**Hand-over note: visit to a drone flying school**

The school trains pilots on first-person-view drones and mends its own aircraft. It wants a ten-inch FPV quadcopter: an open machine with a nose camera, flown through goggles, that can carry a practice load. Students crash often, so the school pays for every repair. It plans to take 1,000 a year.

What they need:

- **Payload:** 2 kg, carried under the belly.
- **Mass:** no more than 2.0 kg with battery, without payload.
- **Flight time:** 15 minutes of hover empty and 8 minutes with the full payload, leaving a fifth of the charge unused.
- **Climb reserve:** with the full payload, total thrust of at least 1.5 times the weight for 10 seconds.
- **Size:** the storage racks take 700 mm across and 600 mm front to back, with propellers in any position. Standing height with battery is 160 mm at most.
- **Camera:** tilt set by hand before flight, from level to 30 degrees up.
- **Battery:** it must suit their chargers, which take lithium-ion packs of six cells in series (21.6 V nominal) through an XT60 connector and a seven-way JST XH balance plug. Packs are changed in the field without tools.
- **Radio:** their handsets work at 868 and 915 MHz. Their goggles receive analogue video at 5.8 GHz.
- **Repair:** a broken arm or propeller is changed in the field with hand tools and no soldering. They want few kinds of spares.
- **Surroundings:** open fields, dust and grass, dry weather only.

Price matters. This is a middle-priced machine: it has to fly well enough to teach on, but a crash must cost one part and not the aircraft.

Processes and suppliers are open.

## Design

## What the payload asks of each rotor

I allow 1.9 kg for the aircraft. With 2 kg of payload it weighs 3.9 × 9.81 = 38 N, so each rotor hovers at 9.6 N. One rotor must briefly give far more to right the aircraft, so I size each rotor and arm for 25 N, or 2.6 times its loaded share.

A 257 mm disc needs at least 25^1.5 / √(2 × 1.225 × 0.0519) = 350 W for 25 N. At an assumed rotor efficiency of 0.6 that is 585 W, or 0.43 N·m at 12,900 rpm.

## Keeping the blades off the battery

The payload takes the belly, so the pack goes on top. Its underside is only about 2 mm above the blade tips, less than an arm flexes at full thrust, and that sets the rotor spacing.

| Choice | Option | Result |
|---|---|---|
| Rotor layout | Square, 277 mm pitch | Blades pass under 3 mm from the pack's corners: out |
| | Square, 314 mm pitch | Clear, but the aircraft and its side braces grow 37 mm longer |
| | **347 mm across, 277 mm along** | Over 30 mm to the pack, 20 mm between tips |
| Frame | One-piece plate | One broken arm scraps the frame |
| | **Four bolted arms** | A broken arm is changed alone |
| Pack | Six cells, 4.5 Ah | About 6 minutes loaded: too short |
| | **Twelve cells, 9 Ah, 90 A** | Should meet time and mass |
| | Eighteen cells | Adds 6 × 70 = 420 g, past 2.0 kg |

The swept outline is 346.8 + 257 = 604 mm by 277 + 257 = 534 mm.

## One arm for four corners

The arm is flat and drilled through, so the same piece fits every corner; two lie face down. Its root is held between a 3 mm lower plate and a 3 mm belly plate by two M3 bolts. A 2 mm brace on each side ties the front arm to the rear one, because the root bolts are only 11 mm apart and hold poorly against sideways knocks.

From the plates' edge to the motor is 183 mm. With 7 mm thickness and about 11 mm mean width, I = 11 × 7³ / 12 = 314 mm⁴. At 25 N the tip rises 25 × 183³ / (3 × E × 314):

- phenolic laminate, about 8 GPa: 20 mm
- T700 carbon and epoxy plate, 60 GPa: just under 3 mm

Phenolic laminate routes cleanly, but it is too soft to fly. All the frame's plates are therefore cut from the carbon plate.

The root is also short. Its 4.6 N·m is taken over about 17 mm between the plates, a couple of 270 N. That brings the belly plate to roughly 108 MPa, near phenolic's bending strength; the carbon plate bears several times as much.

## A motor that comes apart from below

The propeller sits directly on the bell, with no gearing. The motor has a 31 × 15 mm stator, twelve slots, fourteen magnets and 900 rpm/V.

| Per rotor | Needed | Given |
|---|---|---|
| Loaded hover | about 0.17 N·m | 0.33 N·m rated |
| 25 N burst | about 0.43 N·m | 0.49 N·m peak |

The constant is 60 / (2π × 900) = 0.0106 N·m/A, so rated torque takes 31 A and peak 46 A.

Two 5 × 11 × 5 mm bearings sit against a land in the base. The shaft slides in both. An O-ring, a washer and one M3 screw below hold the bell, set the bearing preload and carry thrust. Undoing that screw, through the arm's centre hole, frees the bell for cleaning. The aluminium seats grow more than the steel bearings when hot, so the outer rings are also bonded.

## Current is the real limit on climb

Cells allow 2 × 45 = 90 A, and the pack's fuse and XT90 connector are rated at 90 A too. To keep the leads cool, the flight controller holds 60 A, with 90 A for 10 s. All four motors cannot have peak torque together.

Loaded hover takes about 4 × 138 = 550 W at the shafts; with the losses in motors and controller I allow 40 A. Thrust follows current to the power 2/3, so 90 A gives 38 × (90/40)^(2/3) = 65 N, or 1.7 times the weight, less what the pack's voltage sag takes, which is still to be worked out. The fuse in the pack opens on a short. Even 1.5 times the weight takes 40 × 1.5^1.5 = 73 A, which is too much for 35 A cells, at 2 × 35 = 70 A, and for an XT60, at 60 A. An adapter lead, which isn't in the model yet, is to join the pack to the XT60 chargers.

## What sits between the decks

Eight standoffs hold the top plate 35 mm above the lower one. The capacitor on its foam pad is 28 mm high and leaves 7 mm for leads. The speed controller and flight controller stand on soft grommets, on the common 30.5 mm pattern. The video transmitter lies behind, its finned sink in the open air.

The camera hangs between two side plates tabbed into both decks, 19.4 mm apart. One M2 screw a side is both pivot and clamp.

Motor leads run on top of the arms in braided sleeves. The power leads pass the top plate's edge in a tied shrink sleeve, so the laminate cannot cut them. The transmitter's plug has six ways and the receiver's four, so they cannot be swapped.

## Materials and processes at 1,000 a year

| Pieces | Material | Process and what it asks |
|---|---|---|
| Arms, decks, braces, belly, camera, chin and tail plates | T700 carbon and epoxy plate | Routed, with the dust drawn off: flat, rounded corners, reliefs at tabs |
| Standoffs | Aluminium 6061-T6 | Turned, tapped at both ends; knurled to hold against screw torque |
| Motor bases, bell caps | Aluminium 7075-T6 | Turned, then milled; seats masked from anodising |
| Shafts | Stainless steel 420 | Turned, hardened, ground |
| Flux rings | Mild steel S235 | Turned from tube |
| Propellers, two hands | PA6-GF30 | Injection moulded: draft, and a 0.6 mm land at the parting |
| Plug clip | PA12 | Laser sintered: 2.5 mm walls, 0.2 mm play round the plug |
| Two boards | FR4 | Etched, placed, soldered |
| Pads | Foam; EPDM under the pack | Die-cut, constant thickness |
| Cell strips | Copper, nickel plated | Laser-cut, then laser welded to the cells |
| Cell rings, pack insulator | Card | Die-cut |

Stators, magnets, bearings, cells, camera, radios, straps and screws are bought.

## Building and mending it

The frame is bolted upside down in a nest, then come the braces, motors, boards, radios, camera cage, top plate and plug clip. The power plug is pushed up into its clip from below and glued. The pack is built separately and strapped on. Propellers go on last.

To change an arm: cut the ties, undo four motor screws, two brace screws and two root bolts, lift the motor and draw the arm out sideways. The motor stays soldered. The new arm needs fresh ties and a landing pad glued on. A propeller takes one nut.

## Check against the brief

The model that follows doesn't have the clip-on legs, and they hold up loaded flights.

| Target | Verdict |
|---|---|
| 2 kg payload | Missed until the legs are worked out; thrust suffices by estimate, 65 N against 38 N, and the carbon frame is to be tested |
| 2.0 kg empty | To be weighed; the parts estimate, 1.85 to 1.95 kg, may leave only 2.0 − 1.95 = 0.05 kg for the legs |
| 15 min empty | To be tested; 7.2 Ah at a cautious 19 A gives 23 min |
| 8 min loaded | To be tested; 7.2 Ah at 40 A gives 10.8 min |
| 1.5 times weight for 10 s | To be tested; estimate 1.7, before voltage sag, at 90 A, which is within the ratings of the cells, the fuse and the XT90 (90 A each) |
| 700 × 600 mm | Met, 604 × 534 mm |
| 160 mm high | Met with the legs off, about 143 mm over the straps |
| Camera, level to 30° up | Range met, 10° down to 35° up; the screw torque that lets a hand turn it, yet holds in flight, is to be found by test |
| Chargers | Met for six in series and seven-way XH; XT60 stays open until the adapter lead is drawn up and added to the parts |
| Pack change without tools | Met: two straps and the plugs |
| Handsets and goggles | Met: 868/915 MHz receiver with one dipole for each band, analogue 5.8 GHz video |
| Arm or propeller without soldering | Met |
| A crash costs one part | Not shown; at 25 N the arm sees 4,600 × 3.5 / 314 = 51 MPa but the belly plate 108 MPa, so the plate may break first. It must be made the stronger of the two, then crash-tested |
| Few spares | Met: one arm, one motor, two propellers |
| Dust and grass | To be tested; bearings are shielded, boards are open |
| 1,000 a year | The processes suit 4,000 arms and 2,000 propellers of each hand; assembly time and suppliers' capacity are to be worked out |
| Middle price | Not costed; the parts and labour must be priced, and the school asked for its limit |

Trade-offs I accept, and points still open:

- Screw heads under the belly clear the ground by only 3 mm, so loaded flights must start and land on clip-on legs, taken off for the rack; their length and mass are to be worked out once the school gives the payload's height. The payload's sling is not part of the aircraft; it loops through the belly plate's slot. It is to come in the box, with a wear sleeve where it crosses the laminate's edge; neither is in the model yet.
- The XT90 is the only switch. Its aircraft half could swing into the blades if it hung free, so a clip on the top plate holds it. Blade tips still pass about 15 mm from the clip; the handset's arming switch stops the motors before anyone reaches in.
- The current limits are firmware settings. The works loads them before the first flight, on spare boards too, and the firmware keeps the motors locked without them.
- Open: the lower plate has webs of only 0.6 mm ahead of its front camera slots, too thin for a nose that hits the ground. The plate's edge must move outward there before release.

design.py (build123d, millimetres) builds the pieces and their assembly, and ends with product, the parts list, where each made piece names the folder of its shop programs. Its other words: bodies: what moves as one, the first standing still; joins: how the copies of a body hold; joints: a tree, each at 0 in the pose drawn; cables: drawn only; order: each copy with the way it comes from, and how far; show: about six seconds of the product at work; yearly: how many are made in a year; spec: the ratings, loads, sizes and flows of such a product; drives: what moves each axis; tools: tool points with their payload; balances: it walks, flies, swims or balances. Part 1 of 2:

FILE: design.py
"""Ten-inch FPV quadcopter. The nose points to -y and the aircraft's left to +x; the origin lies under the middle of the four rotors."""

import functools
import math

from build123d import *


# ---------------------------------------------------------------- frame
ARM_T, DECK_T, TOP_T, BRACE_T, SIDE_T = 7, 3, 2, 2, 2.5
FOOT_L, FOOT_W, FOOT_T = 30, 11, 8
STANDOFF_D, STANDOFF_H, STANDOFF_THREAD, STANDOFF_DRILL = 6, 35, 8, 10.5
STANDOFF_KNURL = 14  # a fine diamond knurl about the middle, to hold it by against its screws' torque
ARM_TOP = FOOT_T + ARM_T
DECK_TOP = ARM_TOP + DECK_T
ROOF = DECK_TOP + STANDOFF_H
ROOF_TOP = ROOF + TOP_T

MOTOR_X, MOTOR_Y, ARM_ANGLE = 173.4, 138.5, 34.4
M3, M3_CORE, M3_CLEAR, M3_SINK, M2_CLEAR = 3, 2.5, 3.2, 6.8, 2.2
NUT_SEAT, NUT_SHANK, NUT_FLANGE_D, NUT_FLANGE = 5, 1.9, 6.5, 1  # knurled press nut
NOSE_POST, MID_POST, TAIL_POST, ROOT_BOLT = (15.7, -85.5), (12, 36), (9.5, 98), (18.6, 27)
BRACE_BOLTS = [(125.4, 94.4), (132.5, 99.3)]
STACK, SMALL_STACK = 30.5, 20  # the standard 30.5 and 20 mm board patterns
TAIL_BAY_Y, SOCKET_Y = 65.3, 85.6
SOCKET_HOLE, SOCKET_FLAT = 6.5, 6  # the D hole of an SMA bulkhead socket
ARM_CENTRE_HOLE, MOTOR_PCD, SMALL_MOTOR_PCD = 7.3, 19, 16
CAMERA_BAY, TAB_PLAY = 19.4, 0.2
LOWER_TABS, UPPER_TAB = [(-74.1, -67.2), (-97.2, -90.3)], (-86.3, -80.2)
RELIEF_R, RELIEF_IN = 1, 0.55  # cutter relief in the corners of tabs and slots
CAMERA_PIVOT, CAMERA_TILT = (-98.2, 21.5), 45
CAMERA_SLOTS, CAMERA_SLOT_L, CAMERA_SLOT_ANGLE = [(-94.8, 26.2), (-98.4, 15.4)], 4, -35  # spare places for other cameras

# Outlines are corners (x, y, radius); a symmetric one lists its +x half, an arm its +y half.
ARM_TIP = [(27, 0, 2), (19.5, 5.9, 20), (11.6, 8.4, 2), (8.3, 12.1, 2), (3.8, 11.1, 1.5), (1.7, 8.7, 1.8),
           (-1.7, 8.7, 1.8), (-3.8, 11.1, 1.5), (-8.3, 12.1, 2), (-15.5, 5, 10)]
ARM_WINDOW = [(21.8, 0, 1.6), (13, 4, 1.6), (8.7, 0, 1.6), (13, -4, 1.6)]
ARM_LUG = [(-73, -5.4, 2), (-67.5, -13.2, 2), (-52, -13.2, 2), (-46.8, -5.2, 2)]
ARM_ROOT = [(19.2, 40.1, 3), (15.3, 40.1, 2), (12, 41.9, 4), (8.7, 40.1, 2), (0.1, 40.1, 0.5), (0.1, 33.1, 0.5),
            (5, 33.1, 3), (17.6, 21.9, 4), (23.2, 23.6, 3.5), (22.9, 28.2, 1.8)]
LOWER_PLATE = [(0, -97.7, 5), (8, -96.5, 2), (11, -100.6, 2.2), (18.2, -93.5, 16), (20.8, -83.8, 7), (16.3, -78.5, 2), (18, -44, 3),
               (24.7, -29.3, 3), (20, -18, 3), (20, -13, 2), (17, -9.5, 2), (17, 9.5, 2), (20, 13, 2), (20, 18, 3), (24.7, 29.3, 3),
               (18.5, 42.5, 3), (18.5, 52, 2), (14.1, 58.3, 2), (13.3, 74, 2), (18.7, 80, 2), (18.1, 84.8, 2), (14.9, 87.5, 2),
               (13, 104.2, 2), (7.6, 105, 2), (4.8, 102.7, 2), (0, 102.2, 5)]
BELLY_PLATE = [(0, 39.7, 0), (8, 39.7, 2), (12, 42, 4), (15, 41, 2), (19.2, 41, 2), (24.7, 29.3, 3), (20, 18, 3), (20, 13, 2), (17, 9.5, 2)]
BELLY_WINDOW, BELLY_ACCESS = (40, 12), 6  # window and screwdriver holes
TOP_PLATE = [(0, -84.8, 8), (7.8, -87.4, 7), (9.8, -94.3, 1), (16.5, -94.3, 9), (21.3, -84.5, 7), (15.5, -77, 3), (15.5, -44, 2), (16.4, -42.6, 2),
             (15.9, -34, 4), (13.4, -30.3, 2), (13.4, 25, 2), (16, 30, 4), (17, 38.5, 6), (11.2, 83.5, 2), (15.9, 89, 2),
             (12.6, 102.5, 2), (7.6, 107, 1), (6.2, 96.6, 2), (0, 93.2, 2)]
TOP_WINDOWS = [[(0, -78.8, 1.2), (3.8, -74.5, 2), (3.8, -49, 2), (0, -45.1, 1.2)],
               [(0, 41.4, 1.5), (9.1, 48, 2), (4.2, 73, 2), (0, 76.8, 1.5)]]
TIE_SLOT_X, TIE_SLOT = 6.3, (4.4, 2.4)
CHIN_PLATE = [(0, -99.9, 5), (6.2, -98.3, 1.8), (8.4, -101.7, 2.5), (17.6, -97, 13), (21.2, -84, 7), (14.5, -77.8, 4), (0, -84.2, 3)]
CHIN_WINDOW = [(1.1, -94.9, 1.2), (5.6, -93.6, 1.5), (9, -85.1, 1.2), (1.1, -86.2, 1.2)]
TAIL_PLATE = [(0, 95.9, 2), (4.2, 94.4, 2), (5.6, 91.7, 1.5), (14.4, 94.6, 1), (13.2, 104.2, 2), (7.6, 105, 2), (4.4, 101.6, 2), (0, 101, 5)]
BRACE = [(130.1, 32, 60), (138, 109.2, 2.5), (120.1, 96.8, 4)]
BRACE_WINDOW = [(129.7, 72.4, 1.1), (132.2, 72.4, 1.1), (134.7, 94.6, 1.2), (129.7, 91.3, 1.2)]
CAMERA_PLATE_FRONT = [(-102, DECK_T, 1), (-108.9, 20.3, 7), (-98.3, 40, 0.5)]
CAMERA_PLATE_BACK = [(-80.2, 32.3, 1), (-88.2, 17.9, 1.5), (-86.4, 14.9, 1.5), (-70, 12.9, 2), (-67.2, 9.5, 1)]
CAMERA_HOOK_Y = -94.4

# ---------------------------------------------------------------- motor 3115, 900 rpm/V, 12 slots, 14 poles; z = 0 on the arm
BELL_D, RING_Z, RING_H = 37.5, 5, 20
RING_WALL = 1.4
BASE_T, BASE_WEB_D, BASE_LOBE_D, BASE_BLEND = 3.5, 17, 6.6, 2.6
STATOR_D, STATOR_BORE, STATOR_Z, STATOR_H, SLOTS = 31, 14, 7.5, 15, 12
YOKE_D, TOOTH_W, SHOE_W, SHOE_R = 18, 2.4, 6.2, 14.4
PEDESTAL_D, LAND_D, GLUE_PLAY = 15.4, 9.5, 0.04
SHAFT_D, BEARING_D, BEARING_W, BEARING_Z = 5, 11, 5, (2, 20)  # bearing 685
BALL_D, BALL_PITCH_D = 1.6, 8
TUBE_TOP = BEARING_Z[1] + BEARING_W
POLES, MAGNET_W, AIR_GAP = 14, 4.5, 0.3
COMB_H, COMB_PLAY = 2, 0.1  # the fingers of the cap that space the magnets
RING_TOP, MAGNET_TOP = RING_Z + RING_H, STATOR_Z + STATOR_H
SKIRT_BORE, CAP_RIM, CAP_UNDER, CAP_CROWN, PROP_SEAT, SEAT_D = 32.7, 28, 28, 32, 33, 12
SPOKES, SPOKE_W, WINDOW_R, WINDOW_CORNER, FLUTE_D, FLUTE_DEPTH = 5, 3.4, (7, 16.5), 1.2, 1.5, 1.2
WINDOW_FLOOR = RING_TOP + 0.6  # the windows end above the skirt
SERRATION = 0.3  # depth of the vees in the seat, into which the propeller is pressed
COLLAR_D, SHAFT_FOOT, SHAFT_TOP, THREAD_Z, SHAFT_THREAD, SHAFT_DRILL = 6.8, 1.2, 52, 42, 6, 8.5
PRESS, RING_PRESS, BEARING_FIT, EDGE = 0.03, 0.08, 0.01, 0.3  # interferences, and the lead-in chamfer
JOURNAL_PLAY = 0.008  # 5 g5: the shaft slides in both bearings, so the bell lifts off and the O-ring sets their preload
WASHER_T, O_RING_CORD, CENTRE_D = 0.5, 1, 2

# ---------------------------------------------------------------- propeller of the 10 x 5 class, 257 across, three blades
BLADES, HUB_D, HUB_H, HUB_WALL, HUB_DRAFT, BLADE_LAND = 3, 21.5, 11, 2.2, 1, 0.6
HUB_BORE = SHAFT_D  # the 5 mm bore of propellers for M5 motors, reamed
# radius, trailing edge (y, z), leading edge (y, z), thickness
BLADE = [(8, -5.4, 1.8, 5.2, 8.4, 3.8), (14, -7.8, 1.6, 6.6, 8.9, 3.4), (21, -11, 1.0, 8.8, 9.5, 3.0), (29, -13.8, 0.2, 11.4, 9.9, 2.7),
         (37, -14.8, 0, 12.6, 10.1, 2.5), (46, -14, 0.6, 12.2, 9.9, 2.3), (56, -12.7, 1.4, 11.2, 9.5, 2.2), (68, -11.2, 2.3, 10.1, 8.8, 2.0),
         (81, -9.6, 3.1, 8.9, 8.1, 1.8), (94, -8, 3.8, 7.7, 7.4, 1.6), (107, -6.6, 4.4, 6.6, 7.0, 1.4), (117.5, -5.4, 4.8, 5.7, 6.8, 1.3),
         (124.5, -4.6, 5.0, 5, 6.6, 1.2), (128.4, -4.2, 5.1, 3, 6.3, 1.1)]
AEROFOIL = [(0.2, 0.36), (0.45, 0.8), (0.7, 1), (0.88, 0.76), (0.97, 0.33)]  # share of the chord from the trailing edge, share of the hump

# ---------------------------------------------------------------- boards and radios
BOARD_T, BOARD_HOLE = 1.6, 4
GROMMET_D, GROMMET_LONG, GROMMET_SHORT, GROMMET_SQUEEZE = 6, 4, 1.5, 0.3
GROMMET_H = GROMMET_LONG + BOARD_T + GROMMET_SHORT
STACK_Z = DECK_TOP + NUT_FLANGE
ESC_Z = STACK_Z + GROMMET_LONG
FC_Z = ESC_Z + GROMMET_H
ESC_OUTLINE = [(22, -21, 4), (22, 21, 4), (10.5, 21, 1), (10.5, 26, 2)]
PHASE_PAD_X, PHASE_PITCH = 20, 3.9
BATTERY_PAD, CAPACITOR_PITCH = (6.6, 22.2), 5
PHASE_HOLE, BATTERY_HOLE = 1.6, 3.2  # for 16 and 12 AWG leads
SH_PITCH, SH_HEIGHT, SH_GRIP, SH_MOUTH = 1, 2.8, 2, 0.6  # JST SH; the socket's mouth stands back from the board's edge
FC_SIZE, FC_CORNER = 39, 4
CAMERA_SOCKET_X, RECEIVER_SOCKET_X, VIDEO_SOCKET_Y = -5, 4, 5
CAPACITOR_D, CAPACITOR_L, CAPACITOR_Y, CAPACITOR_LEG, CAPACITOR_REACH = 12.5, 20, 33.5, 0.6, 11
CAPACITOR_PAD, CAPACITOR_PAD_T = (11, 11), 8
CAMERA_W, CAMERA_BACK, CAMERA_FRONT, CAMERA_NOSE, LENS_D, LENS_FRONT, CAMERA_DIP = 19, 9, 2.2, 4.5, 14, 11.5, 10
CAMERA_SOCKET, CAMERA_SOCKET_Z = (6.5, 2.5, 3.4), 5  # on the camera's back
RECEIVER_AT, RECEIVER_SIZE, TAPE_T = (6, -49), (21, 18, 4.6), 2
VIDEO_W, VIDEO_H, VIDEO_LUG, VIDEO_NOTCH = 36.5, 8.5, 5.5, 6
SINK_W, SINK_H, SINK_BASE, SINK_FINS, SINK_FIN, SINK_ROWS = 28, 6, 3, 7, 1.6, 4
SMA_D, SMA_FLAT, SMA_PITCH, SMA_LENGTH, SMA_HEX, SMA_NUT = 6.35, 5.85, 0.7, 9, 8, 2  # 1/4-36 SMA
AERIAL_TIP, AERIAL_CAP = (-20, 50, 32), (17, 15)
DIPOLE_HALF, DIPOLE_HUB = 72, 7

# ---------------------------------------------------------------- leads on the arms; places are measured from the motor, outward
SLEEVE_W, SLEEVE_H, SLEEVE_WALL, SLEEVE_SPAN, FRAY_L = 9.6, 4.8, 0.5, (-176, -39), 4
BOOT_W, BOOT_H, BOOT_CREST, BOOT_END = 10.2, 6.2, -25, -20
TIE_W, TIE_T, TIE_HEAD = 2.5, 0.9, (4.4, 3.6)
PHASE_WIRE, MAIN_WIRE, THIN_WIRE = 2.7, 4.5, 1.1
TAIL_END = -15
# The power leads pass under the top plate's edge in a shrink sleeve, one above the other
GUARD_AT, GUARD_TURN, GUARD_SPAN, LEAD_TIE_EDGE = (-9, 83.9), 30, (-7, 14), -3.7
GUARD_W, GUARD_H = MAIN_WIRE + 2 * SLEEVE_WALL, 2 * (MAIN_WIRE + SLEEVE_WALL)

# ---------------------------------------------------------------- pack 6S2P; z = 0 under the wrap
MAT_T, MAT_W, MAT_L, MAT_NOTCH = 2, 26, 82, 4  # anti-slip pad
PACK_Y, PACK_W, PACK_L, WRAP_T = 8, 49, 137, 0.6
CELL_D, CELL_H, CELL_PITCH, CELL_CAP, CELL_ROWS = 21.5, 70.2, 22, 11, 6  # 21700 cells
CELL_RING, CELL_RING_T = (20.5, 12), 0.5
STRIP_T, STRIP_END, STRIP_SLIT, PACK_PAD_T, PACK_CHANNEL = 0.3, 14, (6, 1), 3, 21
BEAD_D, BEAD_L, BEAD_OUT = 5, 50, 5.6  # hot melt in the grooves between the cells
FUSE_Y, FUSE_L, FUSE_W, FUSE_CAP = -41, 12.5, 4.5, 2.5  # ahead of the straps
PAPER_T, TAP_X, TAP_HOLE = 0.5, 4.4, 3.5  # fish paper over the upper strips, and its holes for the thin leads
MINUS_WINDOW, PLUS_WINDOW = (-1.5, 9), (3.3, 6)  # x and diameter
CELL_Z = WRAP_T + PACK_PAD_T + STRIP_T
CELL_TOP = CELL_Z + CELL_H
STRIP_TOP = CELL_TOP + STRIP_T
PAPER_TOP = STRIP_TOP + PAPER_T
PACK_H = PAPER_TOP + PACK_PAD_T + WRAP_T
ROW_Y = [(k - (CELL_ROWS - 1) / 2) * CELL_PITCH for k in range(CELL_ROWS)]
LINKS = [(ROW_Y[k] + CELL_PITCH / 2, CELL_TOP if k % 2 else CELL_Z - STRIP_T) for k in range(CELL_ROWS - 1)]
PACK_Z = ROOF_TOP + MAT_T
WAIST = [(4.5, 0, 3), (12, 0.8, 6), (24, 1.5, 8), (PACK_H / 2, 1.7, 8.5)]  # height, how far the wrap draws in, corner radius
RIDGE_H, HUMP_W, HUMP_H, HUMP_OVER = 3.5, 13, 6.5, 7
SEAM_W, SEAM_H = 38, 65
STRAP_W, STRAP_T = 25, 2
STRAPS = [(-13, 3.5, 13.5), (20, 6.5, 16.4)]  # place under the top plate, lean, half the plate's width there
BUCKLE_X, BUCKLE_WIRE = (-20.5, -11.5), 2
XT90, XT90_PIN_X, XT90_PIN_D = (21, 10.5), 5.45, 4.5  # section of the XT90 housing, and its pins
PACK_PLUG_AT, PACK_PLUG_LEAN = (8, 138, 99), 22
BALANCE_AT, BALANCE_PITCH = (6, 120, 96), 2.5  # JST XH
POWER_PLUG_AT = (-23, 114, 65)  # upright behind the pack, where the pack's plug reaches it
CLIP_T, CLIP_WALL, CLIP_H, CLIP_PLAY, CLIP_RISER = 5, 2.5, 10, 0.2, (108, 124)  # the riser's span in y
CLIP_FOOT = [(13.5, 94, 3), (13.5, 102, 3), (-2, 102, 4), (-10, 124, 2), (-17.75, 124, 0), (-17.75, 107, 0), (-13.5, 101, 2), (-13.5, 94, 3)]

ON_BASE = (Align.CENTER, Align.CENTER, Align.MIN)
UNDER = (Align.CENTER, Align.CENTER, Align.MAX)


# ================================================================ helpers
def outline(corners):
    """A face within corners (x, y) or (x, y, radius)."""
    points, runs = [Vector(*c[:2]) for c in corners], []
    for k, p in enumerate(points):
        radius = corners[k][2] if len(corners[k]) > 2 else 0
        a, b = (points[k - 1] - p).normalized(), (points[(k + 1) % len(points)] - p).normalized()
        half = math.radians(a.get_angle(b)) / 2
        leg = radius / math.tan(half)
        runs.append((p + a * leg, p + (a + b).normalized() * (radius / math.sin(half) - radius), p + b * leg) if leg > 1e-6 else (p,))
    edges = []
    for run, following in zip(runs, runs[1:] + runs[:1]):
        edges += [Edge.make_three_point_arc(*run)] if len(run) == 3 else []
        edges.append(Edge.make_line(run[-1], following[0]))
    face = Face(Wire(edges))
    return face if face.normal_at().Z > 0 else -face


def both_sides(half):
    """The corners of a +x half, and those of its mirror image."""
    return half + [(-x, *rest) for x, *rest in reversed(half) if x]


def both_ends(half):
    """The corners of a +y half, and those of its mirror image."""
    return half + [(x, -y, *rest) for x, y, *rest in reversed(half) if y]


def pair(x, y):
    return [(x, y), (-x, y)]


def four(x, y):
    return pair(x, y) + pair(x, -y)


def square(pitch, y=0):
    return [(a, y + b) for a, b in four(pitch / 2, pitch / 2)]


def on_arm(x, y, *rest):
    """A place of the frame's rear left quarter, in the arm's own coordinates."""
    p = Vector(x - MOTOR_X, y - MOTOR_Y).rotate(Axis.Z, -ARM_ANGLE)
    return (p.X, p.Y, *rest)


def turned(profile):
    """The half section (radius, z) of a round piece."""
    return Plane.XZ * outline(profile)


def tab_slots(spans):
    """Slots for the camera plates' tabs, with a relief at each corner."""
    with BuildSketch() as slots:
        for y0, y1 in spans:
            width, length = SIDE_T + TAB_PLAY, y1 - y0 + TAB_PLAY
            with Locations(*pair((CAMERA_BAY + SIDE_T) / 2, (y0 + y1) / 2)):
                Rectangle(width, length)
                with GridLocations(width - 2 * RELIEF_IN, length - 2 * RELIEF_IN, 2, 2):
                    Circle(RELIEF_R)
    return slots.sketch


POSTS = pair(*NOSE_POST) + four(*MID_POST) + pair(*TAIL_POST)


# ================================================================ frame
def make_arm():
    """One arm serves all four corners; two of them lie face down."""
    tip_below = [(x, -y, r) for x, y, r in reversed(ARM_TIP) if y]
    with BuildPart() as arm:
        extrude(outline(ARM_TIP + [on_arm(*c) for c in ARM_ROOT] + ARM_LUG + tip_below), ARM_T)
        extrude(outline(ARM_WINDOW), ARM_T, mode=Mode.SUBTRACT)
        with BuildSketch():
            Circle(ARM_CENTRE_HOLE / 2)
            with PolarLocations((MOTOR_PCD + SMALL_MOTOR_PCD) / 4, 4, 45):
                SlotCenterToCenter((MOTOR_PCD - SMALL_MOTOR_PCD) / 2, M3_CLEAR)
            with Locations(*[on_arm(*p) for p in [MID_POST, ROOT_BOLT, *BRACE_BOLTS]]):
                Circle(M3_CLEAR / 2)
        extrude(amount=ARM_T, mode=Mode.SUBTRACT)
    return arm.part


def make_lower_plate():
    with BuildPart() as plate:
        extrude(outline(both_sides(LOWER_PLATE)), DECK_T)
        extrude(tab_slots(LOWER_TABS), DECK_T, mode=Mode.SUBTRACT)
        with Locations(*POSTS, *square(STACK, TAIL_BAY_Y), *square(SMALL_STACK)):
            Hole(M3_CLEAR / 2)
        with Locations(*four(*ROOT_BOLT), *square(STACK)):
            Hole(NUT_SEAT / 2)
        with Locations(*square(SMALL_STACK, TAIL_BAY_Y)):
            Hole(M2_CLEAR / 2)
    return plate.part


def make_belly_plate():
    quarter = BELLY_PLATE[1:]
    with BuildPart() as plate:
        extrude(outline(both_sides(both_ends(quarter))), DECK_T)
        with BuildSketch():
            SlotOverall(*BELLY_WINDOW, rotation=90)
        extrude(amount=DECK_T, mode=Mode.SUBTRACT)
        with Locations(*four(*MID_POST), *four(*ROOT_BOLT)):
            Hole(M3_CLEAR / 2)
        with Locations(*square(STACK)):
            Hole(BELLY_ACCESS / 2)
    return plate.part


def d_section(d, across):
    """A circle with a flat at its rear."""
    with BuildSketch() as section:
        Circle(d / 2)
        with Locations((0, across - d / 2)):
            Rectangle(d, d, align=(Align.CENTER, Align.MIN), mode=Mode.SUBTRACT)
        fillet([v for v in section.vertices() if v.Y > 1], 0.8)
    return section.sketch


def make_top_plate():
    with BuildPart() as plate:
        extrude(outline(both_sides(TOP_PLATE)), TOP_T)
        for window in TOP_WINDOWS:
            extrude(outline(both_sides(window)), TOP_T, mode=Mode.SUBTRACT)
        extrude(tab_slots([UPPER_TAB]), TOP_T, mode=Mode.SUBTRACT)
        with BuildSketch():
            with Locations((0, SOCKET_Y)):
                add(d_section(SOCKET_HOLE, SOCKET_FLAT))
            with Locations(*pair(TIE_SLOT_X, SOCKET_Y)):
                SlotOverall(*TIE_SLOT, rotation=90)
        extrude(amount=TOP_T, mode=Mode.SUBTRACT)
        with Locations(*POSTS):
            Hole(M3_CLEAR / 2)
    return plate.part


def make_side_brace():
    with BuildPart() as brace:
        extrude(outline(both_ends(BRACE)), BRACE_T)
        for end in (1, -1):
            extrude(outline([(x, end * y, r) for x, y, r in BRACE_WINDOW]), BRACE_T, mode=Mode.SUBTRACT)
            with Locations(*[(x, end * y) for x, y in BRACE_BOLTS]):
                Hole(NUT_SEAT / 2)
    return brace.part


def make_camera_plate():
    """Drawn flat: x is the aircraft's y, and y the height over the arms."""
    (a0, a1), (b0, b1), (c0, c1) = *LOWER_TABS, UPPER_TAB
    under, over = ROOF - ARM_TOP, ROOF_TOP - ARM_TOP
    bottom = [(a1, 0), (a0, 0), (a0, DECK_T), (b1, DECK_T), (b1, 0), (b0, 0), (b0, DECK_T)]
    top = [(CAMERA_HOOK_Y, over), (CAMERA_HOOK_Y, under), (c0, under), (c0, over), (c1, over)]
    low, high = DECK_T - RELIEF_IN, under + RELIEF_IN
    with BuildPart() as plate:
        extrude(outline(bottom + CAMERA_PLATE_FRONT + top + CAMERA_PLATE_BACK), SIDE_T)
        with BuildSketch():
            with Locations((a0 - RELIEF_IN, low), (b1 + RELIEF_IN, low), (b0 - RELIEF_IN, low), (CAMERA_HOOK_Y + RELIEF_IN, high), (c0 - RELIEF_IN, high)):
                Circle(RELIEF_R)
            with Locations(*CAMERA_SLOTS):
                SlotCenterToCenter(CAMERA_SLOT_L, M2_CLEAR, rotation=CAMERA_SLOT_ANGLE)
            with Locations(CAMERA_PIVOT):
                Circle(M2_CLEAR / 2)
        extrude(amount=SIDE_T, mode=Mode.SUBTRACT)
    return plate.part


def skid(half, post, windows=()):
    """A small plate under the lower deck, countersunk in its face at z = SIDE_T, which lies downward."""
    with BuildPart() as plate:
        extrude(outline(both_sides(half)), SIDE_T)
        for window in windows:
            extrude(outline(window), SIDE_T, mode=Mode.SUBTRACT)
        with Locations(*[(x, y, SIDE_T) for x, y in pair(*post)]):
            CounterSinkHole(M3_CLEAR / 2, M3_SINK / 2, counter_sink_angle=90)
    return plate.part


def make_chin_plate():
    return skid(CHIN_PLATE, NOSE_POST, [CHIN_WINDOW, [(-x, y, r) for x, y, r in CHIN_WINDOW]])


def make_tail_plate():
    return skid(TAIL_PLATE, TAIL_POST)


def blind_thread(thread, drill):
    """Half section of an M3 hole from z = 0 upward, starting at the drill's point."""
    point = M3_CORE / 2 / math.tan(math.radians(59))
    return [(0, drill + point), (M3_CORE / 2, drill), (M3_CORE / 2, thread), (M3 / 2, thread), (M3 / 2, 0)]


def make_standoff():
    r = STANDOFF_D / 2
    end = blind_thread(STANDOFF_THREAD, STANDOFF_DRILL) + [(r - EDGE, 0), (r, EDGE)]
    with BuildPart() as standoff:
        revolve(turned(end + [(x, STANDOFF_H - z) for x, z in reversed(end)]), Axis.Z)
    return standoff.part


def rounded_rectangle(width, length, radius):
    return both_sides([(width / 2, -length / 2, radius), (width / 2, length / 2, radius)])


def flat_piece(corners, thickness):
    with BuildPart() as piece:
        extrude(outline(corners), thickness)
    return piece.part


FOOT_CORNERS = rounded_rectangle(FOOT_L, FOOT_W, 5)
MAT_NOTCH_X, MAT_NOTCH_Y = MID_POST[0] - MAT_NOTCH, MID_POST[1] - MAT_NOTCH
MAT_CORNERS = both_sides([(MAT_NOTCH_X, -MAT_L / 2, 2), (MAT_NOTCH_X, -MAT_NOTCH_Y, 2), (MAT_W / 2, -MAT_NOTCH_Y, 2),
                          (MAT_W / 2, MAT_NOTCH_Y, 2), (MAT_NOTCH_X, MAT_NOTCH_Y, 2), (MAT_NOTCH_X, MAT_L / 2, 2)])


def make_landing_pad():
    return flat_piece(FOOT_CORNERS, FOOT_T)


def make_battery_pad():
    """Lifts the pack clear of the screw heads, which stand in its notches."""
    return flat_piece(MAT_CORNERS, MAT_T)


def make_plug_clip():
    """Its foot is screwed to the tail posts, and its collar is glued round the power plug; z = 0 is the top plate's top."""
    x, y, z = POWER_PLUG_AT
    width, length, rise = XT90[1] + CLIP_PLAY, XT90[0] + CLIP_PLAY, z - ROOF_TOP
    collar = Pos(x - CLIP_PLAY / 2, y, rise)  # the plug lies against the riser's side
    with BuildPart() as clip:
        extrude(outline(CLIP_FOOT), CLIP_T)
        with Locations((x + (XT90[1] + CLIP_WALL) / 2, sum(CLIP_RISER) / 2, 0)):
            Box(CLIP_WALL, CLIP_RISER[1] - CLIP_RISER[0], rise + 1, align=ON_BASE)
        extrude(collar * outline(rounded_rectangle(width + 2 * CLIP_WALL, length + 2 * CLIP_WALL, CLIP_WALL)), CLIP_H)
        extrude(collar * outline(rounded_rectangle(width, length, 0.5)), CLIP_H, mode=Mode.SUBTRACT)
        with Locations(*pair(*TAIL_POST)):
            Hole(M3_CLEAR / 2)
    return clip.part


# ================================================================ motor
def base_profile():
    """Half section of the motor base as turned, bore first."""
    seat, land, tube = (BEARING_D - BEARING_FIT) / 2, LAND_D / 2, (STATOR_BORE - GLUE_PLAY) / 2
    low, high, rim = BEARING_Z[0] + BEARING_W, BEARING_Z[1], (MOTOR_PCD + BASE_LOBE_D) / 2 + 0.2
    bore = [(seat + EDGE, TUBE_TOP), (seat, TUBE_TOP - EDGE), (seat, high), (land, high), (land, low), (seat, low), (seat, EDGE), (seat + EDGE, 0)]
    return bore + [(rim, 0), (rim, BASE_T), (PEDESTAL_D / 2, BASE_T), (PEDESTAL_D / 2, STATOR_Z), (tube, STATOR_Z), (tube, TUBE_TOP - EDGE), (tube - EDGE, TUBE_TOP)]


def base_foot():
    with BuildSketch() as foot:
        Circle(BASE_WEB_D / 2)
        with PolarLocations(MOTOR_PCD / 2, 4, 45):
            Circle(BASE_LOBE_D / 2)
        fillet([v for v in foot.vertices() if abs(math.hypot(v.X, v.Y) - BASE_WEB_D / 2) < 0.01 and abs(v.Y) > 0.01], BASE_BLEND)
    return foot.sketch


def make_motor_base():
    with BuildPart() as base:
        revolve(turned(base_profile()), Axis.Z)
        extrude(base_foot(), TUBE_TOP, mode=Mode.INTERSECT)
        with PolarLocations(MOTOR_PCD / 2, 4, 45):
            Hole(M3 / 2)
    return base.part


def make_stator_core():
    with BuildPart() as core:
        with BuildSketch(Plane.XY.offset(STATOR_Z)):
            Circle(YOKE_D / 2)
            with PolarLocations(0, SLOTS):
                Rectangle(STATOR_D / 2, TOOTH_W, align=(Align.MIN, Align.CENTER))
            with PolarLocations(SHOE_R, SLOTS):
                Rectangle(STATOR_D / 2 - SHOE_R, SHOE_W, align=(Align.MIN, Align.CENTER))
            Circle(STATOR_D / 2, mode=Mode.INTERSECT)
            Circle(STATOR_BORE / 2, mode=Mode.SUBTRACT)
        extrude(amount=STATOR_H)
    return core.part


def make_winding():
    """Twelve coils, the ring of wires that links them, and the sleeved joints of the three leads."""
    inner, middle = YOKE_D / 2 + 0.1, STATOR_Z + STATOR_H / 2
    with BuildPart() as coil:
        for r, width, overhang in ((inner, 4.6, 1.8), (SHOE_R, 7.2, 2.4)):
            with BuildSketch(Plane.YZ.offset(r)):
                with Locations((0, middle)):
                    RectangleRounded(width, STATOR_H + 2 * overhang, width * 0.42)
        loft()
        with Locations((0, 0, middle)):
            Box(STATOR_D, TOOTH_W, STATOR_H, mode=Mode.SUBTRACT)
    with BuildPart() as winding:
        with PolarLocations(0, SLOTS):
            add(coil.part)
        with Locations((0, 0, STATOR_Z - 2.6)):
            Cylinder(inner + 2, 1.8, align=ON_BASE)
            Cylinder(inner - 0.6, 1.8, align=ON_BASE, mode=Mode.SUBTRACT)
        with Locations((TAIL_END, 0, 1)):
            Box(4.5, 3 * PHASE_WIRE, STATOR_Z - 2.4, align=(Align.MIN, Align.CENTER, Align.MIN))
    return winding.part


def ring_profile():
    outer, inner, e = BELL_D / 2, BELL_D / 2 - RING_WALL, 0.2
    return [(inner + e, RING_TOP), (inner, RING_TOP - e), (inner, RING_Z + EDGE), (inner + EDGE, RING_Z),
            (outer - EDGE, RING_Z), (outer, RING_Z + EDGE), (outer, RING_TOP - e), (outer - e, RING_TOP)]


def make_flux_ring():
    with BuildPart() as ring:
        revolve(turned(ring_profile()), Axis.Z)
    return ring.part


def make_magnet():
    inner, outer = STATOR_D / 2 + AIR_GAP, BELL_D / 2 - RING_WALL - GLUE_PLAY / 2
    with BuildPart() as magnet:
        with BuildSketch(Plane.XY.offset(STATOR_Z)):
            Circle(outer)
            Circle(inner, mode=Mode.SUBTRACT)
            Rectangle(BELL_D, MAGNET_W, align=(Align.MIN, Align.CENTER), mode=Mode.INTERSECT)
        extrude(amount=STATOR_H)
        chamfer(magnet.edges().group_by(Axis.Z)[-1].filter_by(GeomType.LINE), EDGE)
    return magnet.part


CAP_CONE = [(BELL_D / 2 - 0.6, CAP_RIM), (SEAT_D / 2, CAP_CROWN)]


def cap_profile():
    """Half section of the bell cap, from its bore over the underside to the top."""
    bore, skirt, spigot, rim = SHAFT_D / 2, SKIRT_BORE / 2, BELL_D / 2 - RING_WALL + RING_PRESS / 2, BELL_D / 2
    foot, finger = MAGNET_TOP - COMB_H, BELL_D / 2 - RING_WALL - COMB_PLAY
    under = [(bore, PROP_SEAT), (bore, CAP_UNDER + EDGE), (bore + EDGE, CAP_UNDER), (SEAT_D / 2, CAP_UNDER), (skirt, RING_TOP + 0.8), (skirt, foot)]
    side = [(finger - EDGE, foot), (finger, foot + EDGE), (finger, MAGNET_TOP), (spigot, MAGNET_TOP + EDGE), (spigot, RING_TOP), (rim, RING_TOP), (rim, CAP_RIM - 0.6)]
    return under + side + CAP_CONE + [(SEAT_D / 2, PROP_SEAT)]


def cap_windows():
    with BuildSketch() as windows:
        Circle(WINDOW_R[1])
        Circle(WINDOW_R[0], mode=Mode.SUBTRACT)
        with PolarLocations(0, SPOKES):
            Rectangle(BELL_D, SPOKE_W, align=(Align.MIN, Align.CENTER), mode=Mode.SUBTRACT)
        fillet(windows.vertices(), WINDOW_CORNER)
    return windows.sketch


def flute_ends():
    """Where the centre of the ball that flutes a spoke starts and ends, as (radius, z)."""
    (r0, z0), (r1, z1) = CAP_CONE
    slope = (z1 - z0) / (r1 - r0)
    lift = (FLUTE_D / 2 - FLUTE_DEPTH) * math.hypot(1, slope)
    return [(r, z0 + slope * (r - r0) + lift) for r in (BELL_D / 2 + 1.5, WINDOW_R[0] + 0.5)]


def make_bell_cap():
    """Its skirt is a comb: each magnet is pushed home between two fingers, against the floor of their gap."""
    (r0, z0), (r1, z1) = flute_ends()
    length, ball = math.hypot(r1 - r0, z1 - z0), FLUTE_D / 2
    with BuildPart() as flute:
        with Locations(Plane((r1, 0, z1), x_dir=(0, 1, 0), z_dir=(r0 - r1, 0, z0 - z1))):
            Cylinder(ball, length, align=ON_BASE)
        with Locations((r1, 0, z1)):
            Sphere(ball)
            Cylinder(ball, FLUTE_D, align=ON_BASE)
        extrude(turned([(r0, z0), (r0, z0 + FLUTE_D), (r1, z1 + FLUTE_D), (r1, z1)]), ball, both=True)
    vee = extrude(Plane.YZ * outline([(0, PROP_SEAT - SERRATION), *pair(2 * SERRATION, PROP_SEAT + SERRATION)]), SEAT_D, both=True)
    with BuildPart() as cap:
        revolve(turned(cap_profile()), Axis.Z)
        extrude(Pos(0, 0, WINDOW_FLOOR) * cap_windows(), PROP_SEAT - WINDOW_FLOOR, mode=Mode.SUBTRACT)
        with PolarLocations(0, SPOKES):
            add(flute.part, mode=Mode.SUBTRACT)
            add(vee, mode=Mode.SUBTRACT)
        with BuildSketch(Plane.XY.offset(MAGNET_TOP)):
            with PolarLocations(SKIRT_BORE / 2, POLES):
                Rectangle(4 * RING_WALL, MAGNET_W + COMB_PLAY)
        extrude(amount=-COMB_H, mode=Mode.SUBTRACT)
    return cap.part


JOURNAL_D, CAP_SEAT_D = SHAFT_D - JOURNAL_PLAY, SHAFT_D + PRESS


def make_motor_shaft():
    """The collar stands on the upper bearing and carries the cap; the ground shank above it centres the propeller. M5 at the top, M3 in the foot."""
    r, journal, seat, collar = SHAFT_D / 2, JOURNAL_D / 2, CAP_SEAT_D / 2, COLLAR_D / 2
    hole = [(x, SHAFT_FOOT + z) for x, z in blind_thread(SHAFT_THREAD, SHAFT_DRILL)]
    side = [(journal - EDGE, SHAFT_FOOT), (journal, SHAFT_FOOT + EDGE), (journal, TUBE_TOP), (collar, TUBE_TOP), (collar, CAP_UNDER),
            (seat, CAP_UNDER), (seat, PROP_SEAT), (journal, PROP_SEAT + EDGE), (journal, THREAD_Z - EDGE), (r, THREAD_Z), (r, SHAFT_TOP - 0.6), (r - 0.6, SHAFT_TOP),
            (CENTRE_D / 2, SHAFT_TOP), (0, SHAFT_TOP - CENTRE_D / 2 / math.tan(math.radians(30)))]
    with BuildPart() as shaft:
        revolve(turned(hole + side), Axis.Z)
    return shaft.part


def make_bearing_outer():
    r, race = BEARING_D / 2, 4.6
    with BuildPart() as ring:
        revolve(turned([(r, 0), (r, BEARING_W), (race, BEARING_W), (race, BEARING_W - EDGE), (3.5, BEARING_W - EDGE), (3.5, EDGE), (race, EDGE), (race, 0)]), Axis.Z)
        with Locations((0, 0, BEARING_W / 2)):
            Torus(BALL_PITCH_D / 2, BALL_D / 2)
    return ring.part


def make_bearing_inner():
    with BuildPart() as ring:
        Cylinder(3.45, BEARING_W, align=ON_BASE)
        Hole(SHAFT_D / 2)
        with Locations((0, 0, BEARING_W / 2)):
            Torus(BALL_PITCH_D / 2, BALL_D / 2 + 0.03, mode=Mode.SUBTRACT)
    return ring.part


def make_o_ring():
    with BuildPart() as ring:
        Torus((SHAFT_D + O_RING_CORD) / 2, O_RING_CORD / 2)
    return ring.part


# ================================================================ propellers
def blade_section(row, hand):
    """Flat below and humped above; both edges keep a land for the mould's parting"""
    r, y0, z0, y1, z1, thick = row
    at = lambda share, up: Vector(r, hand * (y0 + (y1 - y0) * share), z0 + (z1 - z0) * share + up)
    land = BLADE_LAND / 2
    hump = thick * math.hypot(1, (z1 - z0) / (y1 - y0)) - BLADE_LAND
    back = [at(0, land), *[at(share, land + hump * part) for share, part in AEROFOIL], at(1, land)]
    rim = [back[-1], at(1, -land), at(0, -land), back[0]]
    return Face(Wire([Edge.make_spline(back), *[Edge.make_line(a, b) for a, b in zip(rim, rim[1:])]]))


@functools.cache
def propeller(hand):
    """hand 1 turns anticlockwise from above. The hub is solid over the bell's seat, and cored from below outside it, between three ribs."""
    r, lean = HUB_D / 2, math.tan(math.radians(HUB_DRAFT)) * HUB_H / 2
    with BuildPart() as blade:
        loft([blade_section(row, hand) for row in BLADE])
    inner, outer, deep = SEAT_D / 2, r - HUB_WALL, HUB_H - 3
    with BuildPart() as pockets:
        revolve(turned([(inner, 0), (outer, 0), (outer - 2 * lean, deep, 0.6), (inner + 2 * lean, deep, 0.6)]), Axis.Z)
        with BuildSketch(Plane.YZ):
            Trapezoid(HUB_WALL, HUB_H, 90 + HUB_DRAFT, align=(Align.CENTER, Align.MIN))
        rib = extrude(amount=r, mode=Mode.PRIVATE)
        with PolarLocations(0, BLADES):
            add(rib, mode=Mode.SUBTRACT)
    with BuildPart() as prop:
        revolve(turned([(HUB_BORE / 2, EDGE), (HUB_BORE / 2 + EDGE, 0), (r - lean, 0), (r, HUB_H / 2), (r - lean, HUB_H), (HUB_BORE / 2, HUB_H)]), Axis.Z)
        with PolarLocations(0, BLADES):
            add(blade.part)
        add(pockets.part, mode=Mode.SUBTRACT)
    return prop.part


def make_propeller_ccw():
    return propeller(1)


def make_propeller_cw():
    return propeller(-1)


# ================================================================ fasteners
def button_screw(length):
    """ISO 7380 M3."""
    with BuildPart() as screw:
        with BuildSketch(Plane.XZ):
            with BuildLine():
                Polyline((1.3, 1.65), (0, 1.65), (0, -length), (1.15, -length), (M3 / 2, 0.35 - length), (M3 / 2, 0), (2.85, 0), (2.85, 0.25))
                RadiusArc((2.85, 0.25), (1.3, 1.65), -3)
            make_face()
        revolve(axis=Axis.Z)
        with BuildSketch(Plane.XY.offset(1.65)):
            RegularPolygon(1, 6, major_radius=False)
        extrude(amount=-1.1, mode=Mode.SUBTRACT)
    return screw.part


def make_sunk_screw():
    """ISO 10642 M3 x 12."""
    with BuildPart() as screw:
        revolve(turned([(0, 0), (3.36, 0), (M3 / 2, -1.86), (M3 / 2, -11.7), (1.2, -12), (0, -12)]), Axis.Z)
        with BuildSketch():
            RegularPolygon(1, 6, major_radius=False)
        extrude(amount=-1.2, mode=Mode.SUBTRACT)
    return screw.part


def make_camera_screw():
    """ISO 7045 M2 x 5."""
    with BuildPart() as screw:
        revolve(turned([(0, 1.6), (1.2, 1.6), (2, 0.7), (2, 0), (1, 0), (1, -4.75), (0.75, -5), (0, -5)]), Axis.Z)
        with BuildSketch(Plane.XY.offset(1.6)):
            Rectangle(2, 0.5)
            Rectangle(0.5, 2)
        extrude(amount=-0.9, mode=Mode.SUBTRACT)
    return screw.part


def make_washer():
    """ISO 7089 M3."""
    with BuildPart() as washer:
        Cylinder(3.5, WASHER_T, align=ON_BASE)
        Hole(M3_CLEAR / 2)
    return washer.part


def hex_nut(bore, flats, height, flange=None, collar=0):
    """A hexagon with chamfered corners; flange: (diameter, height); collar: the height of a nylon insert's crown."""
    r, corner = flats / 2, flats / math.sqrt(3)
    with BuildPart() as nut:
        with BuildSketch():
            RegularPolygon(r, 6, major_radius=False)
        extrude(amount=height)
        revolve(turned([(0, 0), (r - 0.1, 0), (corner + 0.1, 0.4), (corner + 0.1, height - 0.4), (r - 0.1, height), (0, height)]), Axis.Z, mode=Mode.INTERSECT)
        if flange:
            revolve(turned([(0, 0), (flange[0] / 2, 0), (flange[0] / 2, flange[1]), (r - 0.2, flange[1] * 2), (0, flange[1] * 2)]), Axis.Z)
        if collar:
            revolve(turned([(0, height), (r - 0.2, height), (r - 0.2, height + collar, 1), (0, height + collar)]), Axis.Z)
        Hole(bore / 2)
    return nut.part


def make_stack_nut():
    """ISO 10511 M3."""
    return hex_nut(M3, 5.5, 2.4, collar=1.6)


def make_prop_nut():
    """DIN 6926 M5."""
    return hex_nut(SHAFT_D, 8, 5, (11.8, 1), 2.1)


def make_press_nut():
    """The flange stands on z = 0; the knurled shank goes into the plate."""
    with BuildPart() as nut:
        revolve(turned([(M3 / 2, NUT_FLANGE), (NUT_FLANGE_D / 2, NUT_FLANGE), (NUT_FLANGE_D / 2, 0), (NUT_SEAT / 2, 0),
                        (NUT_SEAT / 2, EDGE - NUT_SHANK), (NUT_SEAT / 2 - EDGE, -NUT_SHANK), (M3 / 2, -NUT_SHANK)]), Axis.Z)
    return nut.part


# ================================================================ boards, camera and radios
def board(corners):
    with BuildPart() as bare:
        extrude(outline(corners), BOARD_T)
        with Locations(*square(STACK)):
            Hole(BOARD_HOLE / 2)
    return bare.part


ESC_CORNERS = both_sides(ESC_OUTLINE)
FC_CORNERS = rounded_rectangle(FC_SIZE, FC_SIZE, FC_CORNER)


def make_speed_controller():
    with BuildPart() as bare:
        add(board(ESC_CORNERS))
        with GridLocations(2 * PHASE_PAD_X, PHASE_PITCH, 2, 6):
            Hole(PHASE_HOLE / 2)
        with Locations(*pair(*BATTERY_PAD)):
            Hole(BATTERY_HOLE / 2)
    return bare.part


def make_flight_controller():
    return board(FC_CORNERS)


def make_grommet():
    r, neck, bore, groove = GROMMET_D / 2, BOARD_HOLE / 2, M3_CLEAR / 2, GROMMET_LONG + BOARD_T
    with BuildPart() as grommet:
        revolve(turned([(bore, 0), (r, 0, 0.4), (r, GROMMET_LONG), (neck, GROMMET_LONG), (neck, groove), (r - 0.4, groove), (r - 0.4, GROMMET_H, 0.4), (bore, GROMMET_H)]), Axis.Z)
    return grommet.part


def make_capacitor():
    """It stands on z = 0 with its scored vent uppermost, and its legs are bent forward to the board."""
    drop = DECK_TOP + CAPACITOR_PAD_T - ESC_Z - BOARD_T
    with BuildPart() as capacitor:
        Cylinder(CAPACITOR_D / 2, CAPACITOR_L, align=ON_BASE)
        fillet(capacitor.edges().filter_by(GeomType.CIRCLE), 0.8)
        with Locations((0, 0, 2.5)):
            Torus(CAPACITOR_D / 2 + 0.5, 0.9, mode=Mode.SUBTRACT)
        with BuildSketch(Plane.XY.offset(CAPACITOR_L)):
            for turn in (0, 90):
                Rectangle(CAPACITOR_D - 4, 0.4, rotation=turn)
        extrude(amount=-0.2, mode=Mode.SUBTRACT)
        with Locations(*[(x, CAPACITOR_LEG / 2, -drop) for x, _ in pair(CAPACITOR_PITCH / 2, 0)]):
            for length, height in ((CAPACITOR_LEG, drop), (CAPACITOR_REACH, CAPACITOR_LEG)):
                Box(CAPACITOR_LEG, length, height, align=(Align.CENTER, Align.MAX, Align.MIN))
    return capacitor.part


CAPACITOR_PAD_CORNERS = rounded_rectangle(*CAPACITOR_PAD, 2)


def make_capacitor_pad():
    """Self-adhesive foam that takes the can's weight off its legs, which sink into it."""
    return flat_piece(CAPACITOR_PAD_CORNERS, CAPACITOR_PAD_T)


def sh_plug(ways):
    with BuildPart() as plug:
        Box((ways + 1) * SH_PITCH, SH_GRIP, SH_HEIGHT, align=(Align.CENTER, Align.MAX, Align.CENTER))
        with Locations((0, -SH_GRIP, 0)):
            Box((ways + 2) * SH_PITCH + 0.6, 0.9, SH_HEIGHT / 2, align=(Align.CENTER, Align.MIN, Align.CENTER))
    return plug.part


def make_harness_plug():
    return sh_plug(8)


def make_signal_plug():
    return sh_plug(4)


def make_video_plug():
    """Six ways, the outer two empty, so that it cannot change places with the receiver's plug."""
    return sh_plug(6)


def make_camera_plug():
    return sh_plug(3)


def make_camera():
    """It looks along -y and tilts about x; its M2 bosses fill the bay."""
    with BuildPart() as camera:
        with BuildSketch(Plane.XZ.offset(-CAMERA_BACK)):
            RectangleRounded(CAMERA_W, CAMERA_W, 1.5)
        extrude(amount=CAMERA_BACK + CAMERA_FRONT)
        for ahead, size, corner in ((CAMERA_FRONT, CAMERA_W, 1.5), (CAMERA_NOSE, LENS_D, 5)):
            with BuildSketch(Plane.XZ.offset(ahead)):
                RectangleRounded(size, size, corner)
        loft()
        with Locations((0, CAMERA_BACK, CAMERA_SOCKET_Z)):
            Box(*CAMERA_SOCKET, align=(Align.CENTER, Align.MIN, Align.CENTER))
        Cylinder(2, CAMERA_BAY, rotation=(0, 90, 0))
        with Locations(Plane.YZ.offset(CAMERA_BAY / 2), Plane.ZY.offset(CAMERA_BAY / 2)):
            Hole(1, 3.5)
    return camera.part


def make_lens():
    r = LENS_D / 2
    barrel = [(0, CAMERA_NOSE), (r - 1, CAMERA_NOSE), (r - 1, CAMERA_NOSE + 3), (r, CAMERA_NOSE + 3), (r, LENS_FRONT, 0.6), (r - 2, LENS_FRONT),
              (r - 2.6, LENS_FRONT - 0.7), (2, LENS_FRONT - 0.2), (0, LENS_FRONT - 0.1)]
    with BuildPart() as lens:
        revolve(outline([(x, -y, *rest) for x, y, *rest in barrel]), Axis.Y)
    return lens.part


def make_receiver():
    """A small board under a screening can."""
    width, length, height = RECEIVER_SIZE
    with BuildPart() as receiver:
        Box(width - 2, length - 2, height, align=ON_BASE)
        chamfer(receiver.edges().group_by(Axis.Z)[-1], EDGE)
        with Locations((0, 0, 1.2)):
            Box(width, length, 1, align=ON_BASE)
    return receiver.part


TAPE_CORNERS = rounded_rectangle(RECEIVER_SIZE[0] + 1, RECEIVER_SIZE[1], 4)


def make_receiver_pad():
    return flat_piece(TAPE_CORNERS, TAPE_T)


def lug_notches():
    """The corners that the transmitter's case and sink leave free over its screws."""
    with BuildSketch() as notches:
        with GridLocations(VIDEO_W, VIDEO_W, 2, 2):
            RectangleRounded(2 * VIDEO_NOTCH, 2 * VIDEO_NOTCH, 3)
    return notches.sketch


def make_video_transmitter():
    with BuildPart() as case:
        with BuildSketch():
            RectangleRounded(VIDEO_W, VIDEO_W, 3)
        extrude(amount=VIDEO_H)
        chamfer(case.edges().group_by(Axis.Z)[-1], 0.5)
        extrude(Pos(0, 0, VIDEO_LUG) * lug_notches(), VIDEO_H, mode=Mode.SUBTRACT)
        with Locations(*square(STACK)):
            Hole(M3 / 2)
    return case.part


def make_video_sink():
    """Its fins are cut across into rows."""
    pitch = (SINK_W - SINK_FIN) / (SINK_FINS - 1)
    with BuildPart() as sink:
        Box(SINK_W, SINK_W, SINK_H, align=ON_BASE)
        with BuildSketch(Plane.XY.offset(SINK_BASE)):
            with GridLocations(pitch, 0, SINK_FINS - 1, 1):
                Rectangle(pitch - SINK_FIN, SINK_W)
            with GridLocations(0, SINK_W / SINK_ROWS, 1, SINK_ROWS - 1):
                Rectangle(SINK_W, SINK_FIN)
        extrude(amount=SINK_H, mode=Mode.SUBTRACT)
        extrude(lug_notches(), SINK_H, mode=Mode.SUBTRACT)
    return sink.part

def make_aerial_socket():
    """SMA bulkhead socket; its hexagon bears on the top plate's underside at z = 0, and its flat keys it in the D hole."""
    with BuildPart() as socket:
        extrude(d_section(SMA_D, SMA_FLAT), TOP_T + SMA_LENGTH)
        with BuildSketch():
            RegularPolygon(SMA_HEX / 2, 6, major_radius=False, rotation=GUARD_TURN + 30)
        extrude(amount=-SMA_NUT)
        Cylinder(2, 7, align=UNDER)
    return socket.part


def make_aerial_nut():
    return hex_nut(SMA_D, SMA_HEX, SMA_NUT, (10, 0.4))


def aerial_line():
    return Edge.make_spline([(0, 0, 10), AERIAL_TIP], tangents=[(0, 0, 1), (-0.5, 0.8, 0.35)])


def make_aerial_stem():
    """The coupling nut and the semi-rigid cable, bent back behind the pack."""
    line = aerial_line()
    with BuildPart() as stem:
        with BuildSketch():
            RegularPolygon(SMA_HEX / 2, 6, major_radius=False)
        extrude(amount=8)
        Cylinder(2.8, 10, align=ON_BASE)
        with BuildSketch(Plane.XY.offset(10)):
            Circle(1.8)
        sweep(path=line)
        Cylinder(SMA_D / 2, 5.5, align=ON_BASE, mode=Mode.SUBTRACT)
    return stem.part


def make_aerial_cap():
    line = aerial_line()
    with BuildPart() as cap:
        with Locations(Plane(line @ 1, z_dir=line % 1)):
            Cylinder(AERIAL_CAP[0] / 2, AERIAL_CAP[1], align=ON_BASE)
        fillet(cap.edges().filter_by(GeomType.CIRCLE), 2.5)
    return cap.part


def dipole(yaw, roll):
    """A T aerial whose barrel lies along x; its rods are swung by yaw and tipped by roll."""
    rod = [(0, 0), (2.6, 0), (2.6, 7), (1, 11), (1, DIPOLE_HALF - 14), (1.6, DIPOLE_HALF - 13), (1.6, DIPOLE_HALF, 1.2), (0, DIPOLE_HALF)]
    with BuildPart() as rods:
        revolve(outline(both_ends(rod[2:])), Axis.Y)
    with BuildPart() as aerial:
        Cylinder(DIPOLE_HUB / 2, 17, rotation=(0, 90, 0))
        fillet(aerial.edges().filter_by(GeomType.CIRCLE), 1.5)
        add(rods.part, rotation=(roll, 0, yaw))
    return aerial.part


def make_left_dipole():
    return dipole(11, -10)


def make_right_dipole():
    return dipole(-4, -11)


# ================================================================ sleeves and ties
def make_lead_sleeve():
    """Braid round the three leads of a motor; from its frayed end a boot of shrink tube swells over their joints, up to the bell."""
    root, end = SLEEVE_SPAN
    rows = [(root, SLEEVE_W, SLEEVE_H), (end - FRAY_L, SLEEVE_W, SLEEVE_H), (end - 0.5, SLEEVE_W + 1, SLEEVE_H + 0.8), (end, SLEEVE_W - 0.4, SLEEVE_H - 0.4),
            (BOOT_CREST, BOOT_W, BOOT_H), (BOOT_END, BOOT_W, BOOT_H)]
    with BuildPart() as sleeve:
        for inset, mode in ((0, Mode.ADD), (2 * SLEEVE_WALL, Mode.SUBTRACT)):
            for u, width, height in rows:
                with BuildSketch(Plane.YZ.offset(u)):
                    with Locations((0, height / 2)):
                        SlotOverall(width - inset, height - inset)
            loft(ruled=True, mode=mode)
    return sleeve.part


def make_lead_guard():
    """Shrink tube that keeps both power leads off the laminate; z = 0 is the top plate's underside."""
    start, end = GUARD_SPAN
    with BuildPart() as guard:
        with BuildSketch(Plane.XZ.offset(-start)):
            with Locations((0, -GUARD_H / 2)):
                SlotOverall(GUARD_H, GUARD_W, rotation=90)
                SlotOverall(2 * MAIN_WIRE, MAIN_WIRE, rotation=90, mode=Mode.SUBTRACT)
        extrude(amount=start - end)
    return guard.part


def cable_tie(width, top, crest, shoulder):
    """A tie drawn round an arm of that width and over what lies on it; z = 0 is the arm's top."""
    loop = lambda t: Plane.YZ * outline(both_sides([(width / 2 + t, -ARM_T - t, t), (width / 2 + t, 1 + t / 8, 1 + t), (crest + t * 0.85, top + t, shoulder + t)]))
    with BuildPart() as tie:
        extrude(loop(TIE_T), TIE_W / 2, both=True)
        with BuildSketch(Plane.YZ):
            with Locations((crest - 1, top + 0.8)):
                RectangleRounded(*TIE_HEAD, 0.7, rotation=-25)
        extrude(amount=TIE_HEAD[0] / 2, both=True)
        extrude(loop(0), TIE_HEAD[0], both=True, mode=Mode.SUBTRACT)
    return tie.part


def make_tip_tie():
    return cable_tie(10.5, SLEEVE_H, 4.8, 2.4)


def make_boot_tie():
    return cable_tie(10.5, BOOT_H, BOOT_W / 2, BOOT_H / 2)


def make_root_tie():
    return cable_tie(12, SLEEVE_H, 4.5, 2.4)


def make_dipole_tie():
    return cable_tie(11.3, SLEEVE_H + DIPOLE_HUB, 2.7, DIPOLE_HUB / 2 - 0.1)


def make_lead_tie():
    """Through the top plate's slot and round its edge, it holds the power leads' guard under the plate; z = 0 is the plate's underside."""
    r = GUARD_W / 2
    loop = lambda t: Plane.XZ * outline([(r + t, TOP_T + t, t), (LEAD_TIE_EDGE - t, TOP_T + t, t), (LEAD_TIE_EDGE - t, 0, 1 + t),
                                         (-r - t, -GUARD_H - t, r - 0.1 + t), (r + t, -GUARD_H - t, r - 0.1 + t)])
    with BuildPart() as tie:
        extrude(loop(TIE_T), TIE_W / 2, both=True)
        with BuildSketch(Plane.XZ):
            with Locations((0, -GUARD_H - TIE_HEAD[1] / 2)):
                RectangleRounded(*TIE_HEAD, 0.7)
        extrude(amount=TIE_HEAD[0] / 2, both=True)
        extrude(loop(0), TIE_HEAD[0], both=True, mode=Mode.SUBTRACT)
    return tie.part


# ================================================================ pack
def make_cell():
    """Plus is up."""
    r, shoulder = CELL_D / 2, CELL_H - CELL_RING_T
    with BuildPart() as cell:
        revolve(turned([(0, 0), (r, 0, 0.5), (r, shoulder, EDGE), (CELL_CAP / 2, shoulder), (CELL_CAP / 2, CELL_H), (0, CELL_H)]), Axis.Z)
    return cell.part


def make_cell_ring():
    with BuildPart() as ring:
        Cylinder(CELL_RING[0] / 2, CELL_RING_T, align=ON_BASE)
        Hole(CELL_RING[1] / 2)
    return ring.part


def make_glue_bead():
    """Lies against two cells that stand on the y axis."""
    with BuildPart() as bead:
        with BuildSketch():
            with Locations((BEAD_OUT, 0)):
                Circle(BEAD_D / 2)
            with GridLocations(0, CELL_PITCH, 1, 2):
                Circle(CELL_D / 2, mode=Mode.SUBTRACT)
        extrude(amount=BEAD_L / 2, both=True)
    return bead.part


def strip(rows):
    """Covers two cells a row; a slit over each cell lets both its welds settle on the can."""
    with BuildPart() as link:
        with BuildSketch():
            RectangleRounded(CELL_PITCH + STRIP_END, CELL_PITCH * (rows - 1) + STRIP_END, 5)
            with GridLocations(CELL_PITCH, CELL_PITCH, 2, rows):
                SlotOverall(*STRIP_SLIT, mode=Mode.SUBTRACT)
        extrude(amount=STRIP_T)
    return link.part


def make_link_strip():
    return strip(2)


def make_end_strip():
    return strip(1)


def make_pack_fuse():
    """Its element is sealed in ceramic; the minus lead is soldered to both end caps, and carries their heat away."""
    with BuildPart() as fuse:
        Box(FUSE_W - 0.4, FUSE_L, FUSE_W - 0.2, align=ON_BASE)
        with GridLocations(0, FUSE_L - FUSE_CAP, 1, 2):
            Box(FUSE_W, FUSE_CAP, FUSE_W, align=ON_BASE)
    return fuse.part


PAD_X, PAD_Y, PAD_R = PACK_W / 2 - WRAP_T, PACK_L / 2 - WRAP_T, WAIST[0][2] - WRAP_T
FLOOR_CORNERS = rounded_rectangle(2 * PAD_X, 2 * PAD_Y, PAD_R)
LID_CORNERS = both_sides([(PAD_X, -PAD_Y, PAD_R), (PAD_X, PAD_Y, PAD_R), (PACK_CHANNEL / 2, PAD_Y, 1), (PACK_CHANNEL / 2, 7 - PAD_Y, 3)])


TAPS = [(TAP_X if z < CELL_TOP else -TAP_X, y, z) for y, z in LINKS]
PAPER_HOLES = [(MINUS_WINDOW[0], ROW_Y[0], MINUS_WINDOW[1]), *[(x, y, TAP_HOLE) for x, y, _ in TAPS], (PLUS_WINDOW[0], ROW_Y[-1], PLUS_WINDOW[1])]


def make_pack_insulator():
    """It covers the upper strips and their edges; no lead runs over the hole of another one."""
    with BuildPart() as paper:
        extrude(outline(FLOOR_CORNERS), PAPER_T)
        for x, y, d in PAPER_HOLES:
            with Locations((x, y)):
                Hole(d / 2)
    return paper.part


def make_pack_floor():
    return flat_piece(FLOOR_CORNERS, PACK_PAD_T)


def make_pack_lid():
    """The leads lie in its channel."""
    return flat_piece(LID_CORNERS, PACK_PAD_T)
